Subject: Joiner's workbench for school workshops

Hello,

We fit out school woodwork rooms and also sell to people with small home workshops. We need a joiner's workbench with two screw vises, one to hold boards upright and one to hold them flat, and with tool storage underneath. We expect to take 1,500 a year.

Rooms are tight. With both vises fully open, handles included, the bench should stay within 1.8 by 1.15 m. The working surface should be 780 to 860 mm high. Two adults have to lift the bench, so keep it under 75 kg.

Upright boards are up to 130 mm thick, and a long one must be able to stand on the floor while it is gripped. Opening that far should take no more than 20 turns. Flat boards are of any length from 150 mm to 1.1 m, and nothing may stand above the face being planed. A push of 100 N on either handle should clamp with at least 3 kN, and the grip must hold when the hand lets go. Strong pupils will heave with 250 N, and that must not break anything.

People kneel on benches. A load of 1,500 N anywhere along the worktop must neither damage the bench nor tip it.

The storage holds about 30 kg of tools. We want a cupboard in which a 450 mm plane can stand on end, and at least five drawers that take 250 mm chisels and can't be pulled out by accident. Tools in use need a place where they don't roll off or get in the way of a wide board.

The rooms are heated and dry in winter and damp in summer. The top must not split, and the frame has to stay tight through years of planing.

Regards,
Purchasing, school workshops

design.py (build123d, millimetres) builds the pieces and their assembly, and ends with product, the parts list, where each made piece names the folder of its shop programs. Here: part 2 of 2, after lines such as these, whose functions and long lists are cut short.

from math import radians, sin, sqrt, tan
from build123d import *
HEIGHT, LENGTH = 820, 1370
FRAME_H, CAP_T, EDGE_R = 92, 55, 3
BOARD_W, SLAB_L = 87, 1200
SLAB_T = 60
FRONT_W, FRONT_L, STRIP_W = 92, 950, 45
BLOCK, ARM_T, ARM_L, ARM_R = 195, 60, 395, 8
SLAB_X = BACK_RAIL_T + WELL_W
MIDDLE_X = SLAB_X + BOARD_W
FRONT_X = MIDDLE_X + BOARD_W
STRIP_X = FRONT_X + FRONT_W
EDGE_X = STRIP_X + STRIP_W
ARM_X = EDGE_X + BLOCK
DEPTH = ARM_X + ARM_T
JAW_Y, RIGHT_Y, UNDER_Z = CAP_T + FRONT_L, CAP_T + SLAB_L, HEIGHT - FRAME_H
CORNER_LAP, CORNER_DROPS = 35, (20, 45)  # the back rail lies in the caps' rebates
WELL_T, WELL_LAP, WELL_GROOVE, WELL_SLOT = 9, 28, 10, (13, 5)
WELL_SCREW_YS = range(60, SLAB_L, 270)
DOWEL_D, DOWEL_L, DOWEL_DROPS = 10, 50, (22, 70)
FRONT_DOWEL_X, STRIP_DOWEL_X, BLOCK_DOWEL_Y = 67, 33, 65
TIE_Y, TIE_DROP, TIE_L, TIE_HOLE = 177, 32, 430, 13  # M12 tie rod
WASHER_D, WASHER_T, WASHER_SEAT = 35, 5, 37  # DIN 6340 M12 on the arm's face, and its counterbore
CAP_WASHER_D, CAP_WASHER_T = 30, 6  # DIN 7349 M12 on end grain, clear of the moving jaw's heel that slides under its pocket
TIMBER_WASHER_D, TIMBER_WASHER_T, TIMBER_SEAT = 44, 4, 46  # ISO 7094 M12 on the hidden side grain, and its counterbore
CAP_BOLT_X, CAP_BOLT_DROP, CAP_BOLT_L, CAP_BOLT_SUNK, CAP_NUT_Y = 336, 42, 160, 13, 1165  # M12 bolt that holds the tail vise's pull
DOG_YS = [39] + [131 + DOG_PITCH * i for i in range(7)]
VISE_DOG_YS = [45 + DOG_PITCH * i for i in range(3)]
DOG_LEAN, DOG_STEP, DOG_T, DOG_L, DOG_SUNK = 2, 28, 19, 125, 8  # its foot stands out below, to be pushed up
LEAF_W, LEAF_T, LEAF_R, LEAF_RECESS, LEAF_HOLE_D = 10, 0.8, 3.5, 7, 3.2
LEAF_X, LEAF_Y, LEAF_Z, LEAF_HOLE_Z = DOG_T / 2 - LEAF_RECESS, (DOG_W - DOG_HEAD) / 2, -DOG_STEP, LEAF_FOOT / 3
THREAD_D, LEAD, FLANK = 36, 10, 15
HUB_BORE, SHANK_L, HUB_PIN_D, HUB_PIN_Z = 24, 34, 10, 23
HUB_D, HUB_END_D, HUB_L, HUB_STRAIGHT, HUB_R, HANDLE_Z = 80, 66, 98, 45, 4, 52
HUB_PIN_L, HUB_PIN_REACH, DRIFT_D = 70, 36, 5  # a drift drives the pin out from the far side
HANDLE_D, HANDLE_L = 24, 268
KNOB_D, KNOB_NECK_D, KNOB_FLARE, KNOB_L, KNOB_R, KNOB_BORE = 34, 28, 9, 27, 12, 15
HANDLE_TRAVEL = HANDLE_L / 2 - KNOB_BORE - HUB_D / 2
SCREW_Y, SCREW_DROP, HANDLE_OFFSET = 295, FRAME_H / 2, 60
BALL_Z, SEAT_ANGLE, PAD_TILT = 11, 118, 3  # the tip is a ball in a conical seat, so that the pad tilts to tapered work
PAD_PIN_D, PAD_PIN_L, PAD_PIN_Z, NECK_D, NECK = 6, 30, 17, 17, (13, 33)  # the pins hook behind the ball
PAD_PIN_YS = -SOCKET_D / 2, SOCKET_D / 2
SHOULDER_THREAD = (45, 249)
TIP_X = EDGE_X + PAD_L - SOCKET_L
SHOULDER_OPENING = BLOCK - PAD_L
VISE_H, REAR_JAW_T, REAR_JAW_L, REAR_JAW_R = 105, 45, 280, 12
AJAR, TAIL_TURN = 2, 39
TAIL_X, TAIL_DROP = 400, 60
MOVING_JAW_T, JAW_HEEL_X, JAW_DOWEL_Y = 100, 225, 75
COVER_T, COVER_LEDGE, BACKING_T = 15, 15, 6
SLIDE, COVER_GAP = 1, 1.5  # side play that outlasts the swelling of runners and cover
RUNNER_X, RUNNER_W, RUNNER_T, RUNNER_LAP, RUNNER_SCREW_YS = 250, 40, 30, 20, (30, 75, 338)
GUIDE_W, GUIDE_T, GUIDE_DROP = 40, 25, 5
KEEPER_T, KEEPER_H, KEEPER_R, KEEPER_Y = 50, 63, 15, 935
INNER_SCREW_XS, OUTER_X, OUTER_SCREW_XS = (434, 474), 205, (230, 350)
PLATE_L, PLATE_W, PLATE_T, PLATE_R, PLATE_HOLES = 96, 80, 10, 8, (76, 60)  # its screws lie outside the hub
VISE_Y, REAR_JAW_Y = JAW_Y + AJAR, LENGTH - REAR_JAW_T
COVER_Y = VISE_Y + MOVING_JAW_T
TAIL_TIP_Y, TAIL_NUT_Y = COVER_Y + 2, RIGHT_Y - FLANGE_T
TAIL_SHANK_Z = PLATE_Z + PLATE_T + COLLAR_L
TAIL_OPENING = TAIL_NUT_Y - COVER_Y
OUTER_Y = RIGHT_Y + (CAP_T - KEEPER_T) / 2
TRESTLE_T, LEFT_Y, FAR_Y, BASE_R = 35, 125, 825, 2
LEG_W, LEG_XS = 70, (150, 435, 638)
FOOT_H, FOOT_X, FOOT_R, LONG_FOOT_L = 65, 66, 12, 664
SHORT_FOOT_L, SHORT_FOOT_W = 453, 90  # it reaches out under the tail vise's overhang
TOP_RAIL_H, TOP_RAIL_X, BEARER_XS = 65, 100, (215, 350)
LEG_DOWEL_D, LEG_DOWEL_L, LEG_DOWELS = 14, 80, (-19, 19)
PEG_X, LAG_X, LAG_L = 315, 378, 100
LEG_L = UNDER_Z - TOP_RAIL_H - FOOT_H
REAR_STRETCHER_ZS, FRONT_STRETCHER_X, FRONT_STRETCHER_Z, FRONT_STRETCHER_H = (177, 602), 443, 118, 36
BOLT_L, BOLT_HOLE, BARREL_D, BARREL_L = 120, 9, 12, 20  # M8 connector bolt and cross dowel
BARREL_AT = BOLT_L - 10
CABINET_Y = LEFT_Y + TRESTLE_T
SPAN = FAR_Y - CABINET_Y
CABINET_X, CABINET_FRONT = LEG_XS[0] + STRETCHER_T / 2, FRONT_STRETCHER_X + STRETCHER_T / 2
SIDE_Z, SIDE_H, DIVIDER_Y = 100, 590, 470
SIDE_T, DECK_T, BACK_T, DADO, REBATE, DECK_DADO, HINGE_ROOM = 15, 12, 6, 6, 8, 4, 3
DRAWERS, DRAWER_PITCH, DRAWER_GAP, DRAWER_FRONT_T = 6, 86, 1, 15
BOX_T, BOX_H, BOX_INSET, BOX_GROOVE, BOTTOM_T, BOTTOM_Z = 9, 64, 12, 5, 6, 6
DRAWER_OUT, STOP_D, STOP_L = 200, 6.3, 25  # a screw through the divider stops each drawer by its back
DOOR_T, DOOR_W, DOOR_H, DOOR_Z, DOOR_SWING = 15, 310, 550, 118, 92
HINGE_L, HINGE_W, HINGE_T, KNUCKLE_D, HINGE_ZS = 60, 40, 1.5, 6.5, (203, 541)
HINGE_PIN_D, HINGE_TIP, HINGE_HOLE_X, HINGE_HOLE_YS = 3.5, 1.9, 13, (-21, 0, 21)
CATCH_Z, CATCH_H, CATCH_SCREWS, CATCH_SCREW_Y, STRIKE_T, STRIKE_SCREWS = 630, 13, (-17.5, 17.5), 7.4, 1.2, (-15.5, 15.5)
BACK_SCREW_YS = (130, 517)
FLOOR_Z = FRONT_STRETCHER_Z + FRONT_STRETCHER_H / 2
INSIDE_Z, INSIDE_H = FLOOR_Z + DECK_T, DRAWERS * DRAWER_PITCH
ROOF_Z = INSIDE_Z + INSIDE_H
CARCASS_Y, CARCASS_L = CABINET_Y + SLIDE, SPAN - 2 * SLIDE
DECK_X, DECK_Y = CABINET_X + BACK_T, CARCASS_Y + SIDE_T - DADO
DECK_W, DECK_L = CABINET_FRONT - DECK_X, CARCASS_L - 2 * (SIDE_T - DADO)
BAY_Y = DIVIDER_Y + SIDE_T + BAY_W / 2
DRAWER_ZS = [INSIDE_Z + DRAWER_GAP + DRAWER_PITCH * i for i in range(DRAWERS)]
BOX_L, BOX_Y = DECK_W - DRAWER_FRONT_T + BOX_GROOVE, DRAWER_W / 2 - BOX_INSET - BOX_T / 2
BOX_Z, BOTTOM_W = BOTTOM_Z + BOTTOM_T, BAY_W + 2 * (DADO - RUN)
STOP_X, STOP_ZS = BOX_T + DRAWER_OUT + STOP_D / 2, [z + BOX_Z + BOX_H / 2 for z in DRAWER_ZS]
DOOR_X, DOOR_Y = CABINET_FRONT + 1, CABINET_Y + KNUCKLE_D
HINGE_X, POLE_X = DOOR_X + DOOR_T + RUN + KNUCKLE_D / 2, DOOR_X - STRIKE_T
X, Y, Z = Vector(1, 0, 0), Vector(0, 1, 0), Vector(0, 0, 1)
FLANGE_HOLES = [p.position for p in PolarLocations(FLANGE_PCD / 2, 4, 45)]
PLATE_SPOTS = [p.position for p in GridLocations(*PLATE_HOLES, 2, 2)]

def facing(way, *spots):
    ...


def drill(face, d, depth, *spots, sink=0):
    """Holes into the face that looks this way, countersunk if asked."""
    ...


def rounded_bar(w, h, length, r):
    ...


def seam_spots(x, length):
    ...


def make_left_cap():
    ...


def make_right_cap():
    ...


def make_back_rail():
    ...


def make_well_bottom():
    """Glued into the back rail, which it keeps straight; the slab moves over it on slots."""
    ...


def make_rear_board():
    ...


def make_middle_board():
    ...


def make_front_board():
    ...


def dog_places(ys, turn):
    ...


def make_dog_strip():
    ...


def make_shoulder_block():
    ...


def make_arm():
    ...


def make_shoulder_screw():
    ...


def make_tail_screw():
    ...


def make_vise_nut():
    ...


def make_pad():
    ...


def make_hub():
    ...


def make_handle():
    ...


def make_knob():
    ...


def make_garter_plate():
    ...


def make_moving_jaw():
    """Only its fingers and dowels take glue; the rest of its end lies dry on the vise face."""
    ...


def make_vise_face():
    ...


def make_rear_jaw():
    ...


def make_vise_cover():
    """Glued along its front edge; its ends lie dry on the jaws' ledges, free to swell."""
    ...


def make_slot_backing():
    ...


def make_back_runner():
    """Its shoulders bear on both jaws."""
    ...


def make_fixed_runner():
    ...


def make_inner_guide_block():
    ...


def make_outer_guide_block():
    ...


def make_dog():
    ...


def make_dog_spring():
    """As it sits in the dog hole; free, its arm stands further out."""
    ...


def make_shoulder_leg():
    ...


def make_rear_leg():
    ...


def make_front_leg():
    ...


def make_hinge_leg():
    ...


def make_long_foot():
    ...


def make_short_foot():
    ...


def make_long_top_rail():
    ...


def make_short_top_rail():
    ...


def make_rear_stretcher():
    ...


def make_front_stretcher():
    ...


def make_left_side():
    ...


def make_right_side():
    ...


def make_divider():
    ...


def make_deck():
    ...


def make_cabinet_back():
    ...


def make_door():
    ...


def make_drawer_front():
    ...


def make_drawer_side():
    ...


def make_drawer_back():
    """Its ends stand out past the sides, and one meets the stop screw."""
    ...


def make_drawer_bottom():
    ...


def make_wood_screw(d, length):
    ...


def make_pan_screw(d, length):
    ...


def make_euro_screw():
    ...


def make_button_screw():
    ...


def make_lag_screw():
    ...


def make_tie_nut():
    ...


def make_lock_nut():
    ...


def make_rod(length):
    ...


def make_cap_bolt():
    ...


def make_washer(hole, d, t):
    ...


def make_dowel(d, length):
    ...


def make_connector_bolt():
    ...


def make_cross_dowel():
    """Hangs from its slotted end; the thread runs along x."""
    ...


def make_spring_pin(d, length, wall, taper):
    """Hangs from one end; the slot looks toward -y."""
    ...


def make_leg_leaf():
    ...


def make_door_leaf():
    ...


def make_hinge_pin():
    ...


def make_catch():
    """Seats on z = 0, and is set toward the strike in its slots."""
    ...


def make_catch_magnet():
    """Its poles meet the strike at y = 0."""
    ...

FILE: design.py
def make_strike():
    with BuildPart() as strike:
        with Locations(Plane((0, 0, CATCH_H / 2), x_dir=X, z_dir=-Y)):
            add(rounded_bar(40, 12, STRIKE_T, 2))
        drill(Y, 3.4, STRIKE_T, *[(x, 0, CATCH_H / 2) for x in STRIKE_SCREWS], sink=5.4)
    return strike.part


if __name__ == "__main__":
    top = Pos(0, 0, HEIGHT)
    trestle_ys = LEFT_Y + TRESTLE_T / 2, FAR_Y + TRESTLE_T / 2
    left_y, far_y = trestle_ys
    rail_z = FOOT_H + LEG_L
    stretchers = [(LEG_XS[0], z) for z in REAR_STRETCHER_ZS] + [(FRONT_STRETCHER_X, FRONT_STRETCHER_Z)]
    shoulder_axis = Vector(0, CAP_T + SCREW_Y, HEIGHT - SCREW_DROP)
    tail_axis = Vector(TAIL_X, 0, HEIGHT - TAIL_DROP)
    tie_axis = Vector(0, CAP_T + TIE_Y, HEIGHT - TIE_DROP)
    tie_ends = facing(X, tie_axis + X * (DEPTH - WASHER_T)) + facing(-X, tie_axis + X * FRONT_X)
    cap_axis = Vector(CAP_BOLT_X, 0, HEIGHT - CAP_BOLT_DROP)
    cap_ends = facing(Y, cap_axis + Y * (RIGHT_Y + CAP_T - CAP_BOLT_SUNK)) + facing(-Y, cap_axis + Y * CAP_NUT_Y)
    on_washer, on_timber_washer = Pos(0, 0, WASHER_T), Pos(0, 0, TIMBER_WASHER_T)
    on_shoulder = Location(Plane(shoulder_axis, x_dir=Y, z_dir=X))
    on_tail = Location(Plane(tail_axis, x_dir=-X, z_dir=Y))
    nuts = on_shoulder * Pos(0, 0, ARM_X), on_tail * Pos(0, 0, TAIL_NUT_Y)
    hubs = on_shoulder * Pos(0, 0, TIP_X + SHOULDER_THREAD[1]), on_tail * Pos(0, 0, TAIL_TIP_Y + TAIL_SHANK_Z) * Rot(0, 0, TAIL_TURN)
    handles = [hub * Pos(slid, 0, HANDLE_Z) * Rot(0, 90, 0) for hub, slid in zip(hubs, (HANDLE_OFFSET, -HANDLE_TRAVEL))]
    dogs = Pos(STRIP_X, CAP_T, HEIGHT) * dog_places(DOG_YS, 0)[-1], Pos(STRIP_X, VISE_Y, HEIGHT) * dog_places(VISE_DOG_YS, 180)[0]
    leaves = [dog * Pos(LEAF_X, LEAF_Y, LEAF_Z) * Rot(180, 0, 0) for dog in dogs]
    garter = on_tail * Pos(0, 0, LENGTH)
    hinge_axis = Vector(HINGE_X, CABINET_Y + KNUCKLE_D / 2, HINGE_ZS[0])
    on_leg = [Location(Plane((HINGE_X, CABINET_Y, z), x_dir=-X, z_dir=Y)) for z in HINGE_ZS]
    on_door = [Location(Plane((HINGE_X, DOOR_Y, z), x_dir=X, z_dir=-Y)) for z in HINGE_ZS]
    catch = Location(Plane((POLE_X, DIVIDER_Y, CATCH_Z), x_dir=Z, z_dir=-Y))
    drawers = [Pos(DECK_X, BAY_Y, z) for z in DRAWER_ZS]
    well_spots = facing(-Z, *[(SLAB_X + WELL_LAP / 2, CAP_T + y, HEIGHT - SLAB_T - WELL_T) for y in WELL_SCREW_YS])

    def pair(x, y):
        return [(x, y, HEIGHT - drop) for drop in DOWEL_DROPS]

    def seam(x, length):
        return [Vector(0, CAP_T, HEIGHT) + spot for spot in seam_spots(x, length)]

    legs = [("Rear leg-1", "Long", 0, left_y), ("Hinge leg-1", "Long", 1, left_y), ("Shoulder leg-1", "Long", 2, left_y),
            ("Rear leg-2", "Short", 0, far_y), ("Front leg-1", "Short", 1, far_y)]
    leg_dowels = [  # the piece that gets the dowel first, the piece that goes on it, its place
        *[(f"{size} foot-1", name, Pos(LEG_XS[i] + dx, y, FOOT_H)) for name, size, i, y in legs for dx in LEG_DOWELS],
        *[(name, f"{size} top rail-1", Pos(LEG_XS[i] + dx, y, rail_z)) for name, size, i, y in legs for dx in LEG_DOWELS]]
    dowelled = [  # likewise, with their axis and their places
        ("Front board-1", "Dog strip-1", X, seam(STRIP_X, FRONT_L)),
        ("Front board-1", "Middle board-1", X, seam(FRONT_X, FRONT_L)),
        ("Middle board-1", "Rear board-1", X, seam(MIDDLE_X, SLAB_L)),
        ("Dog strip-1", "Shoulder block-1", X, pair(EDGE_X, CAP_T + BLOCK_DOWEL_Y)),
        ("Shoulder block-1", "Arm-1", X, pair(ARM_X, CAP_T + BLOCK_DOWEL_Y)),
        ("Front board-1", "Left cap-1", Y, pair(FRONT_X + FRONT_DOWEL_X, CAP_T)),
        ("Dog strip-1", "Left cap-1", Y, pair(STRIP_X + STRIP_DOWEL_X, CAP_T)),
        ("Arm-1", "Left cap-1", Y, pair(ARM_X + ARM_T / 2, CAP_T)),
        ("Vise face-1", "Moving jaw-1", X, pair(STRIP_X, VISE_Y + JAW_DOWEL_Y))]
    dowels = [(a, b, place) for a, b, axis, spots in dowelled for place in facing(axis, *spots)]

    dowel, leg_dowel = make_dowel(DOWEL_D, DOWEL_L), make_dowel(LEG_DOWEL_D, LEG_DOWEL_L)
    bolt, barrel, nut, hub, handle, knob = make_connector_bolt(), make_cross_dowel(), make_vise_nut(), make_hub(), make_handle(), make_knob()
    screw_4, screw_5, screw_6, hinge_screw = make_wood_screw(4, 30), make_wood_screw(5, 60), make_wood_screw(6, 100), make_wood_screw(3.5, 20)
    rear_leg, rear_stretcher, deck, pan_screw = make_rear_leg(), make_rear_stretcher(), make_deck(), make_pan_screw(3, 12)
    front, side, back, bottom = make_drawer_front(), make_drawer_side(), make_drawer_back(), make_drawer_bottom()

    assembly = Compound(children=[
        Pos(FOOT_X, left_y, 0) * make_long_foot(),  # Long foot-1
        Pos(FOOT_X, FAR_Y + SHORT_FOOT_W / 2, 0) * make_short_foot(),  # Short foot-1
        Pos(LEG_XS[0], left_y, FOOT_H) * rear_leg,  # Rear leg-1
        Pos(LEG_XS[0], far_y, FOOT_H) * Rot(0, 0, 180) * rear_leg,  # Rear leg-2
        Pos(LEG_XS[1], left_y, FOOT_H) * make_hinge_leg(),  # Hinge leg-1
        Pos(LEG_XS[1], far_y, FOOT_H) * make_front_leg(),  # Front leg-1
        Pos(LEG_XS[2], left_y, FOOT_H) * make_shoulder_leg(),  # Shoulder leg-1
        Pos(TOP_RAIL_X, left_y, rail_z) * make_long_top_rail(),  # Long top rail-1
        Pos(TOP_RAIL_X, far_y, rail_z) * make_short_top_rail(),  # Short top rail-1
        *[Pos(x, CABINET_Y + SPAN / 2, z) * rear_stretcher for x, z in stretchers[:2]],  # Rear stretcher
        Pos(FRONT_STRETCHER_X, CABINET_Y + SPAN / 2, FRONT_STRETCHER_Z) * make_front_stretcher(),  # Front stretcher-1
        *[p * bolt for p in facing(-Y, *[(x, LEFT_Y, z) for x, z in stretchers])],  # Bolt

        *[p * bolt for p in facing(Y, *[(x, FAR_Y + TRESTLE_T, z) for x, z in stretchers])],  # Bolt
        *[Location(Plane((x, y, z - BARREL_L / 2), x_dir=Y, z_dir=-Z)) * barrel for y in (LEFT_Y + BARREL_AT, FAR_Y + TRESTLE_T - BARREL_AT) for x, z in stretchers],  # Cross dowel
        *[place * leg_dowel for a, b, place in leg_dowels],  # Leg dowel
        *[place * dowel for a, b, place in dowels],  # Dowel
        *[Pos(PEG_X, y, HEIGHT - SLAB_T) * dowel for y in trestle_ys],  # Peg
        *[p * make_washer(8.4, 24, 2) for p in facing(-Z, *[(LAG_X, y, rail_z) for y in trestle_ys])],  # Lag washer
        *[p * make_lag_screw() for p in facing(-Z, *[(LAG_X, y, rail_z - 2) for y in trestle_ys])],  # Lag screw

        top * make_left_cap(),  # Left cap-1
        top * Pos(0, RIGHT_Y, 0) * make_right_cap(),  # Right cap-1
        top * Pos(0, CAP_T, 0) * make_back_rail(),  # Back rail-1

        top * Pos(SLAB_X, CAP_T, -SLAB_T - WELL_T) * make_well_bottom(),  # Well bottom-1
        top * Pos(SLAB_X, CAP_T, 0) * make_rear_board(),  # Rear board-1
        top * Pos(MIDDLE_X, CAP_T, 0) * make_middle_board(),  # Middle board-1
        top * Pos(FRONT_X, CAP_T, 0) * make_front_board(),  # Front board-1
        top * Pos(STRIP_X, CAP_T, 0) * make_dog_strip(),  # Dog strip-1
        top * Pos(EDGE_X, CAP_T, 0) * make_shoulder_block(),  # Shoulder block-1
        top * Pos(ARM_X, CAP_T, 0) * make_arm(),  # Arm-1
        *[top * p * screw_5 for p in facing(-X, *[(0, y, -d) for y in (CAP_T - CORNER_LAP / 2, RIGHT_Y + CORNER_LAP / 2) for d in CORNER_DROPS])],  # Corner screw
        *[p * make_washer(4.3, 12, 1) for p in well_spots],  # Well washer
        *[p * Pos(0, 0, 1) * make_pan_screw(4, 30) for p in well_spots],  # Well screw
        tie_ends[0] * on_washer * Pos(0, 0, 12) * make_rod(TIE_L),  # Tie rod-1
        tie_ends[0] * on_washer * make_tie_nut(),  # Tie nut-1
        cap_ends[0] * on_timber_washer * make_cap_bolt(),  # Cap bolt-1
        tie_ends[0] * make_washer(TIE_HOLE, WASHER_D, WASHER_T),  # Heavy washer-1
        cap_ends[1] * make_washer(TIE_HOLE, CAP_WASHER_D, CAP_WASHER_T),  # Cap washer-1
        *[p * make_washer(13.5, TIMBER_WASHER_D, TIMBER_WASHER_T) for p in (tie_ends[1], cap_ends[0])],  # Timber washer
        *[p * make_lock_nut() for p in (tie_ends[1] * on_timber_washer, cap_ends[1] * Pos(0, 0, CAP_WASHER_T))],  # Lock nut

        *[p * nut for p in nuts],  # Vise nut
        *[p * q * screw_4 for p in nuts for q in facing(-Z, *FLANGE_HOLES)],  # Flange screw
        on_shoulder * Pos(0, 0, TIP_X) * make_shoulder_screw(),  # Shoulder screw-1
        on_shoulder * Pos(0, 0, EDGE_X) * make_pad(),  # Pad-1
        *[on_shoulder * Pos(PAD_PIN_L / 2, y, TIP_X + PAD_PIN_Z) * Rot(0, 90, 90) * make_spring_pin(PAD_PIN_D, PAD_PIN_L, 1.2, 1.3) for y in PAD_PIN_YS],  # Pad pin
        on_tail * Pos(0, 0, TAIL_TIP_Y) * Rot(0, 0, TAIL_TURN) * make_tail_screw(),  # Tail screw-1
        *[p * hub for p in hubs],  # Hub
        *[p * Pos(0, 0, HUB_PIN_Z) * Rot(90, 0, 0) * make_dowel(HUB_PIN_D, HUB_PIN_L) for p in hubs],  # Hub pin
        *[p * handle for p in handles],  # Handle
        *[p * Rot(end, 0, 0) * Pos(0, 0, HANDLE_L / 2 - KNOB_BORE) * knob for p in handles for end in (0, 180)],  # Knob

        top * Pos(JAW_HEEL_X, VISE_Y, 0) * make_moving_jaw(),  # Moving jaw-1
        top * Pos(STRIP_X, VISE_Y, 0) * make_vise_face(),  # Vise face-1
        top * Pos(EDGE_X - REAR_JAW_L, REAR_JAW_Y, 0) * make_rear_jaw(),  # Rear jaw-1
        top * Pos(FRONT_X + COVER_GAP, COVER_Y - COVER_LEDGE, 0) * make_vise_cover(),  # Vise cover-1
        top * Pos(STRIP_X - BACKING_T, COVER_Y, 0) * make_slot_backing(),  # Slot backing-1
        top * Pos(RUNNER_X, VISE_Y, -VISE_H) * make_back_runner(),  # Back runner-1
        *[top * p * make_wood_screw(5, 40) for p in facing(-Z, *[(RUNNER_X + RUNNER_W / 2, VISE_Y + y, -VISE_H) for y in RUNNER_SCREW_YS])],  # Runner screw
        Pos(TAIL_X - GUIDE_W / 2, KEEPER_Y, UNDER_Z - GUIDE_DROP - GUIDE_T) * make_fixed_runner(),  # Fixed runner-1
        Pos(FRONT_X, KEEPER_Y, UNDER_Z) * make_inner_guide_block(),  # Inner guide block-1
        Pos(OUTER_X, OUTER_Y, UNDER_Z) * make_outer_guide_block(),  # Outer guide block-1
        *[p * screw_6 for y, xs in ((KEEPER_Y, INNER_SCREW_XS), (OUTER_Y, OUTER_SCREW_XS))
          for p in facing(-Z, *[(x, y + KEEPER_T / 2, UNDER_Z - KEEPER_H) for x in xs])],  # Guide screw
        garter * make_garter_plate(),  # Garter plate-1
        *[garter * Pos(p + Z * PLATE_T) * make_wood_screw(5, 45) for p in PLATE_SPOTS],  # Garter screw
        *[p * make_dog() for p in dogs],  # Dog
        *[p * make_dog_spring() for p in leaves],  # Dog spring
        *[p * Pos(LEAF_T, 0, LEAF_HOLE_Z) * Rot(0, 90, 0) * make_button_screw() for p in leaves],  # Spring screw

        Pos(CABINET_X, CARCASS_Y, SIDE_Z) * make_left_side(),  # Left side-1
        Pos(CABINET_X, CARCASS_Y + CARCASS_L - SIDE_T, SIDE_Z) * make_right_side(),  # Right side-1
        Pos(DECK_X, DIVIDER_Y, INSIDE_Z - DECK_DADO) * make_divider(),  # Divider-1
        Pos(DECK_X, DECK_Y, FLOOR_Z) * deck,  # Deck-1
        Pos(CABINET_FRONT, DECK_Y, ROOF_Z + DECK_T) * Rot(0, 180, 0) * deck,  # Deck-2
        Pos(CABINET_X, DECK_Y, FLOOR_Z) * make_cabinet_back(),  # Cabinet back-1
        *[p * make_wood_screw(4, 25) for p in facing(X, *[(DECK_X, DECK_Y + y, z) for y in BACK_SCREW_YS for z in REAR_STRETCHER_ZS])],  # Back screw
        Pos(DOOR_X, DOOR_Y, DOOR_Z) * make_door(),  # Door-1
        *[p * make_leg_leaf() for p in on_leg],  # Leg leaf
        *[p * make_door_leaf() for p in on_door],  # Door leaf
        *[p * make_hinge_pin() for p in on_door],  # Hinge pin
        *[p * Pos(x, y, HINGE_T - 0.2) * hinge_screw for x, places in ((HINGE_HOLE_X, on_leg), (-HINGE_HOLE_X, on_door)) for p in places for y in HINGE_HOLE_YS],  # Hinge screw
        catch * make_catch(),  # Catch-1
        catch * make_catch_magnet(),  # Catch magnet-1
        *[catch * Pos(x, CATCH_SCREW_Y, 3) * pan_screw for x in CATCH_SCREWS],  # Catch screw
        catch * make_strike(),  # Strike-1
        *[catch * p * make_wood_screw(3, 12) for p in facing(Y, *[(x, 0.3, CATCH_H / 2) for x in STRIKE_SCREWS])],  # Strike screw
        *[p * Pos(DECK_W - DRAWER_FRONT_T, 0, 0) * front for p in drawers],  # Drawer front
        *[p * Pos(BOX_T - DECK_DADO, y - BOX_T / 2, BOX_Z) * side for y in (-BOX_Y, BOX_Y) for p in drawers],  # Drawer side
        *[p * Pos(0, 0, BOX_Z) * back for p in drawers],  # Drawer back
        *[p * Pos(0, -BOTTOM_W / 2, BOTTOM_Z) * bottom for p in drawers],  # Drawer bottom
        *[p * make_euro_screw() for p in facing(-Y, *[(DECK_X + STOP_X, DIVIDER_Y, z) for z in STOP_ZS])],  # Stop screw
    ])

    def copies(piece, first, last):
        return [f"{piece}-{i}" for i in range(first, last + 1)]

    glued_dowels = [(f"{kind}-{i}", a, b) for kind, places in (("Leg dowel", leg_dowels), ("Dowel", dowels)) for i, (a, b, place) in enumerate(places, 1)]

    def dowels_for(*pieces):
        return [name for name, a, b in glued_dowels if b in pieces]

    def put(names, way=None, travel=60, **more):
        step = {"put": [names] if isinstance(names, str) else names, **more}
        return step if way is None else {**step, "from": way, "travel": travel}

    def made(material, finish, *names):
        return {name: {"folder": name.lower().replace(" ", "_"), "material": material, "finish": finish} for name in names}

    def steel(name, grams, *threads):
        return {"bought": name, "material": "mild steel", "finish": "zinc steel", "grams": grams, "threads": list(threads)}

    def thread(male, d, pitch, start, end):
        return {"male": male, "d": d, "pitch": pitch, "from": start, "to": end}

    def trestle(size):
        own = [name for name, kind, i, y in legs if kind == size]
        rail = f"{size} top rail-1"
        return {"group": f"{size} trestle", "steps": [put(f"{size} foot-1"), put(dowels_for(*own), Z), put(own, Z), put(dowels_for(rail), Z), put(rail, Z)]}

    def drawer(i):
        return [f"Drawer front-{i}", f"Drawer bottom-{i}", f"Drawer back-{i}", f"Drawer side-{i}", f"Drawer side-{i + DRAWERS}"]

    def along(place, axis):
        return (place * Pos(axis)).position - place.position

    hinge = "loose-pin butt hinge 60 x 40 x 1.5, flat tips, steel, 10 kg a pair"
    magnet = "magnetic catch 46 x 14, strike plate 40 x 12, 4 kg"
    beech_pin = {"bought": "wood dowel 10 x 50, beech, fluted", "material": "beech", "finish": "beech", "grams": 2.6}
    numbers = range(1, DRAWERS + 1)
    shoulder_turns = 360 * SHOULDER_OPENING / LEAD
    tail_turns = [-360 * AJAR / LEAD, 360 * TAIL_OPENING / LEAD]

    product = {
        "name": "Joiner's workbench",
        "yearly": 1500,
        "pieces": {
            **made("beech", "#d0823e beech", "Left cap", "Right cap", "Back rail", "Rear board", "Middle board", "Front board", "Dog strip", "Shoulder block", "Arm",
                   "Moving jaw", "Vise face", "Rear jaw", "Vise cover", "Slot backing", "Back runner", "Fixed runner", "Inner guide block", "Outer guide block",
                   "Hub", "Handle", "Knob"),
            **made("pine", "#b4642e pine", "Long foot", "Short foot", "Rear leg", "Hinge leg", "Front leg", "Shoulder leg", "Long top rail", "Short top rail",
                   "Rear stretcher", "Front stretcher", "Drawer front"),
            **made("plywood", "#b86c44 plywood", "Well bottom", "Door", "Deck"),
            **made("plywood", "plywood", "Drawer side", "Drawer back", "Drawer bottom"),
            **made("MDF", "#7c4018 MDF", "Left side", "Right side", "Divider", "Cabinet back"),
            **made("steel C45", "zinc steel", "Shoulder screw", "Tail screw"),
            **made("cast iron", "cast iron", "Vise nut"),
            **made("cast iron", "#e6e4da paint", "Pad"),
            **made("mild steel S235", "zinc steel", "Garter plate"),
            **made("aluminium 6061-T6", "aluminium", "Dog"),
            "Dog spring": {"folder": "dog_spring", "material": "stainless spring steel 301", "finish": "stainless steel", "flexible": True},
            "Dowel": beech_pin, "Peg": beech_pin, "Leg dowel": {**beech_pin, "bought": "wood dowel 14 x 80, beech, fluted", "grams": 8.5},
            "Spring screw": {"bought": "ISO7380 M3x6"},
            "Well screw": steel("pan-head wood screw 4 x 30", 2.7, thread(True, 4, -1.8, [0, 0, 0], [0, 0, -30])),
            "Well washer": steel("large or penny washer ISO7093 M4, 12 x 1, zinc steel", 0.8),
            "Stop screw": steel("countersunk Euro screw 6.3 x 25, blunt tip", 4.5, thread(True, STOP_D, -2.2, [0, 0, -1], [0, 0, -STOP_L])),
            "Catch screw": steel("pan-head wood screw 3 x 12", 0.7, thread(True, 3, -1.35, [0, 0, 0], [0, 0, -12])),
            "Door leaf": steel(hinge, 19), "Leg leaf": steel(hinge, 16), "Hinge pin": steel(hinge, 5),
            "Flange screw": {"bought": "WOOD 4x30"}, "Back screw": {"bought": "WOOD 4x25"}, "Runner screw": {"bought": "WOOD 5x40"},
            "Garter screw": {"bought": "WOOD 5x45"}, "Corner screw": {"bought": "WOOD 5x60"}, "Guide screw": {"bought": "WOOD 6x100"},
            "Hinge screw": {"bought": "WOOD 3.5x20"}, "Strike screw": {"bought": "WOOD 3x12"},
            "Tie rod": {"bought": f"ROD M12x{TIE_L}"}, "Tie nut": {"bought": "ISO4032 M12"},
            "Cap bolt": {"bought": f"ISO4017 M12x{CAP_BOLT_L}"}, "Lock nut": {"bought": "ISO7040 M12"},
            "Heavy washer": {**steel("heavy washer DIN 6340 M12, 35 x 5, hardened", 33), "material": "steel C45"},
            "Cap washer": steel("thick washer DIN 7349 M12, 30 x 6, zinc steel", 27),
            "Timber washer": steel("extra large washer for timber ISO 7094 M12, 44 x 4, zinc steel", 43),
            "Lag washer": steel("large or penny washer ISO7093 M8, 24 x 2, zinc steel", 6),
            "Lag screw": steel("lag screw DIN 571 8 x 100", 36, thread(True, 8, -3.6, [0, 0, -40], [0, 0, -LAG_L])),
            "Bolt": steel("furniture connector bolt M8 x 120, 5 mm hex socket, zinc steel", 43, thread(True, 8, 1.25, [0, 0, -BOLT_L], [0, 0, 35 - BOLT_L])),
            "Cross dowel": steel("cross dowel barrel nut M8, 12 x 20, slotted, steel", 14, thread(False, 8, 1.25, [-6, 0, -10], [6, 0, -10])),
            "Hub pin": steel("grooved pin ISO 8742 10 x 70, centre grooves, zinc steel", 43),
            "Pad pin": {"bought": "slotted spring pin ISO 8752 6 x 30, heavy duty, 26.04 kN", "material": "spring steel", "finish": "oiled spring steel", "grams": 4},
            "Catch": {"bought": magnet, "material": "abs", "finish": "white plastic", "grams": 3},
            "Catch magnet": {**steel(magnet, 11), "material": "ferrite magnet between mild steel poles"},
            "Strike": steel(magnet, 4)},
        "bodies": {
            "bench": ["Long foot-1"],
            "shoulder screw": ["Shoulder screw-1", "Hub-1", "Hub pin-1"],
            "pad": ["Pad-1", "Pad pin-1", "Pad pin-2"],
            "shoulder handle": ["Handle-1", "Knob-1", "Knob-2"],
            "tail vise": ["Moving jaw-1", "Vise face-1", "Rear jaw-1", "Vise cover-1", "Slot backing-1", "Back runner-1", "Garter plate-1",
                          *copies("Garter screw", 1, 4), *copies("Runner screw", 1, 3), *dowels_for("Moving jaw-1")],
            "tail screw": ["Tail screw-1", "Hub-2", "Hub pin-2"],
            "tail handle": ["Handle-2", "Knob-3", "Knob-4"],
            **{f"dog {i}": [f"Dog-{i}", f"Dog spring-{i}", f"Spring screw-{i}"] for i in (1, 2)},
            "door": ["Door-1", "Strike-1", *copies("Door leaf", 1, 2), *copies("Hinge pin", 1, 2), *copies("Hinge screw", 7, 12), *copies("Strike screw", 1, 2)],
            **{f"drawer {i}": drawer(i) for i in numbers}},

        "joins": [
            *[[name, piece, "glue"] for name, a, b in glued_dowels for piece in (a, b)],
            *[[f"{a}-1", f"{b}-1", "glue"] for a, b in (
                ("Rear board", "Middle board"), ("Middle board", "Front board"), ("Front board", "Dog strip"), ("Shoulder block", "Left cap"),
                ("Slot backing", "Vise face"), ("Vise cover", "Vise face"), ("Vise cover", "Slot backing"), ("Moving jaw", "Vise face"), ("Rear jaw", "Vise face"),
                ("Well bottom", "Back rail"), ("Back rail", "Left cap"), ("Back rail", "Right cap"),
                ("Fixed runner", "Inner guide block"), ("Fixed runner", "Outer guide block"), ("Cabinet back", "Left side"), ("Cabinet back", "Right side"))],
            ["Peg-1", "Long top rail-1", "glue"], ["Peg-2", "Short top rail-1", "glue"],
            *[[d, upright, "glue"] for d in copies("Deck", 1, 2) for upright in ("Left side-1", "Right side-1", "Divider-1")],
            *[[drawer(i)[a], drawer(i)[b], "glue"] for i in numbers for a, b in ((0, 1), (0, 3), (0, 4), (2, 3), (2, 4), (1, 2), (1, 3), (1, 4))],
            *[[f"Knob-{i}", f"Handle-{(i + 1) // 2}", "glue"] for i in range(1, 5)],
            ["Hub pin-1", "Shoulder screw-1", "press"], ["Hub pin-2", "Tail screw-1", "press"], ["Pad pin-1", "Pad-1", "press"], ["Pad pin-2", "Pad-1", "press"]],

        "joints": [
            {"name": "shoulder", "type": "screw", "on": "bench", "moves": "shoulder screw", "at": nuts[0].position, "axis": X, "pitch": LEAD, "range": [0, shoulder_turns]},
            {"name": "swivel", "type": "ball", "on": "shoulder screw", "moves": "pad", "at": shoulder_axis + X * (TIP_X + BALL_Z), "axis": X,
             "range": [-PAD_TILT, PAD_TILT], "after": {"shoulder": 360}, "holds_by": "load"},
            {"name": "tail", "type": "slide", "on": "bench", "moves": "tail vise", "at": tail_axis + Y * COVER_Y, "axis": Y, "range": [-AJAR, TAIL_OPENING]},
            {"name": "tail screw", "type": "screw", "on": "bench", "moves": "tail screw", "at": nuts[1].position, "axis": Y, "pitch": LEAD, "range": tail_turns},
            {"name": "shoulder handle", "type": "turn-slide", "on": "shoulder screw", "moves": "shoulder handle", "at": handles[0].position, "axis": along(handles[0], Z),
             "range": {"slide": [-HANDLE_TRAVEL - HANDLE_OFFSET, HANDLE_TRAVEL - HANDLE_OFFSET]}, "holds_by": "hand"},
            {"name": "tail handle", "type": "turn-slide", "on": "tail screw", "moves": "tail handle", "at": handles[1].position, "axis": along(handles[1], Z),
             "range": {"slide": [0, 2 * HANDLE_TRAVEL]}, "holds_by": "hand"},
            # A dog's spring holds it at any height up to 85; above that it is loose in the hand
            *[{"name": f"dog {i}", "type": "slide", "on": on, "moves": f"dog {i}", "at": dogs[i - 1].position, "axis": along(dogs[i - 1], Z),
               "range": [0, DOG_L], "comes_out": True, "holds_by": [f"Dog spring-{i}", wall]} for i, on, wall in ((1, "bench", "Dog strip-1"), (2, "tail vise", "Moving jaw-1"))],
            {"name": "door", "type": "hinge", "on": "bench", "moves": "door", "at": hinge_axis, "axis": -Z, "range": [0, DOOR_SWING]},
            *[{"name": f"drawer {i}", "type": "slide", "on": "bench", "moves": f"drawer {i}", "at": drawers[i - 1].position, "axis": X,
               "range": [0, DRAWER_OUT]} for i in numbers]],
        # The garter plate has no thread: it rides in the screw's groove, and so follows the screw's advance in its nut
        "couples": [{"follows": "tail", "drive": "tail screw", "ratio": LEAD / 360, "between": ["Garter plate-1", "Tail screw-1"]}],
        "stops": [
            {"joint": "shoulder", "at": 0, "between": ["Pad-1", "Dog strip-1"]},
            {"joint": "shoulder", "at": shoulder_turns, "between": ["Pad-1", "Vise nut-1"]},
            {"joint": "tail screw", "at": tail_turns[0], "between": ["Moving jaw-1", "Front board-1"]},
            {"joint": "tail screw", "at": tail_turns[1], "between": ["Moving jaw-1", "Vise nut-2"]},
            {"joint": "door", "at": 0, "between": ["Strike-1", "Catch magnet-1"]},  # the magnet also holds the door shut
            {"joint": "door", "at": DOOR_SWING, "between": ["Door-1", "Shoulder leg-1"]},
            *[{"joint": f"drawer {i}", "at": DRAWER_OUT, "between": [f"Drawer back-{i}", f"Stop screw-{i}"]} for i in numbers]],
        "order": [
            trestle("Long"), trestle("Short"),
            {"group": "carcass", "steps": [
                put("Deck-1"), put("Divider-1", Z), put("Deck-2", Z), put("Left side-1", -Y), put("Right side-1", Y), put("Cabinet back-1", -X),
                put(["Catch-1", "Catch magnet-1"], -Y), put(copies("Catch screw", 1, 2), -Y)]},
            {"group": "vise frame", "steps": [
                put("Vise face-1"), put(dowels_for("Moving jaw-1"), -X), put("Moving jaw-1", -X), put("Slot backing-1", -X),
                put("Rear jaw-1", Y), put("Vise cover-1", Z)]},
            {"group": "well", "steps": [put("Back rail-1"), put("Well bottom-1", X)]},
            {"group": "guide", "steps": [put("Fixed runner-1"), put(["Inner guide block-1", "Outer guide block-1"], -Z)]},
            {"group": "nut cap", "steps": [put("Right cap-1"), put("Vise nut-2", -Y, 80), put(copies("Flange screw", 5, 8), -Y)]},
            {"group": "nut arm", "steps": [put("Arm-1"), put("Vise nut-1", -X, 80), put(copies("Flange screw", 1, 4), -X)]},
            {"group": "top", "steps": [
                put("Front board-1"),
                *[put(names, way) for board, way in (("Dog strip-1", X), ("Middle board-1", -X), ("Rear board-1", -X)) for names in (dowels_for(board), board)],
                put(dowels_for("Shoulder block-1"), X), put("Shoulder block-1", X), put(dowels_for("Arm-1"), X), put("@nut arm", X),
                put(dowels_for("Left cap-1"), -Y), put("Left cap-1", -Y),
                put("Timber washer-1", -Z), put("Lock nut-1", -Z), put("Tie rod-1", X, TIE_L + 20), put("Heavy washer-1", X), put("Tie nut-1", X),
                put("@nut cap", Y), put("Cap washer-1", -Z), put("Lock nut-2", -Z), put("Timber washer-2", Y), put("Cap bolt-1", Y, CAP_BOLT_L + 20),
                put("@well", -X, 220), put(copies("Corner screw", 1, 4), -X, 70),
                *[put(copies(piece, 1, len(WELL_SCREW_YS)), -Z) for piece in ("Well washer", "Well screw")],
                put("@vise frame", X, 290), put("Back runner-1", -Z), put(copies("Runner screw", 1, 3), -Z),
                put("@guide", -Z), put(copies("Guide screw", 1, 4), -Z, 110)]},
            *[{"group": f"dog {i}", "steps": [put(f"Dog-{i}"), put(f"Dog spring-{i}", way), put(f"Spring screw-{i}", way)]} for i, way in ((1, X), (2, -X))],
            *[{"group": f"drawer {i}", "steps": [put(drawer(i)[2]), put(drawer(i)[3:], X), put(drawer(i)[1], -Z), put(drawer(i)[0], X)]} for i in numbers],
            {"group": "door", "steps": [
                put("Door-1"), put("Strike-1", -X), put(copies("Strike screw", 1, 2), -X),
                put(copies("Door leaf", 1, 2), -Y), put(copies("Hinge screw", 7, 12), -Y)]},
            put("@Long trestle"), put(["Rear stretcher-1", "Rear stretcher-2", "Front stretcher-1"], Y), put(copies("Cross dowel", 1, 3), -Z),
            put(copies("Bolt", 1, 3), -Y, 130), put("@Short trestle", Y), put(copies("Cross dowel", 4, 6), -Z), put(copies("Bolt", 4, 6), Y, 130),
            put("@carcass", Z, 700), put(copies("Back screw", 1, 4), X), put(copies("Peg", 1, 2), Z),
            put("@top", Z, 120),
            *[put(f"{piece}-{i}", path=[-Z * 110, way * 600]) for i, way in ((1, -Y), (2, Y)) for piece in ("Lag washer", "Lag screw")],
            put("Pad-1", Z, 100), put("Shoulder screw-1", X, 260, lead=LEAD, at=nuts[0].position), put(copies("Pad pin", 1, 2), Y),
            put("Tail screw-1", Y, 280, lead=LEAD, at=nuts[1].position), put("Garter plate-1", Z, 70), put(copies("Garter screw", 1, 4), Y),
            *[step for i, p in enumerate(hubs, 1) for step in (
                put(f"Hub-{i}", along(p, Z)), put(f"Hub pin-{i}", along(p, -Y), 80), put(f"Handle-{i}", along(p, -X), 280),
                put(f"Knob-{2 * i - 1}", along(p, X)), put(f"Knob-{2 * i}", along(p, -X)))],
            *[put(f"@dog {i}", along(p, Z), 140) for i, p in enumerate(dogs, 1)],
            *[put(f"@drawer {i}", X, 310) for i in numbers], put(copies("Stop screw", 1, DRAWERS), path=[-Y * 40, X * 300]),
            put(copies("Leg leaf", 1, 2), X), put(copies("Hinge screw", 1, 6), path=[Y * 25, X * 300]),
            put("@door", X, turn={"at": hinge_axis, "axis": -Z, "angle": 90}), put(copies("Hinge pin", 1, 2), path=[Z * 65, X * 300])],
        "show": [
            {"move": {"shoulder": 2880, "swivel.turn": -2880, "tail screw": 2880}, "seconds": 2.5},
            {"move": {"dog 1": 25, "dog 2": 25, "door": 80, "drawer 5": 180, "drawer 2": 120}, "seconds": 1.2},
            {"move": {"shoulder": 720, "swivel.turn": -720, "tail screw": 720}, "seconds": 2},
            {"move": {"door": 0, "drawer 5": 0, "drawer 2": 0}, "seconds": 0.8}],
        "carries": [{"on": ["Rear board-1", "Middle board-1", "Front board-1"], "newtons": 1500}],
        "spec": {"size": [None, None, HEIGHT], "work": [
            {"drive": "shoulder", "by": "hand", "out": "shoulder", "newtons": 3000},
            {"drive": "tail screw", "by": "hand", "out": "tail", "travel": TAIL_OPENING + AJAR, "newtons": 3000}],
            "loads": [{"joint": screw, "newton_metres": 45} for screw in ("shoulder", "tail screw")]}}  # 250 N on a handle slid right out
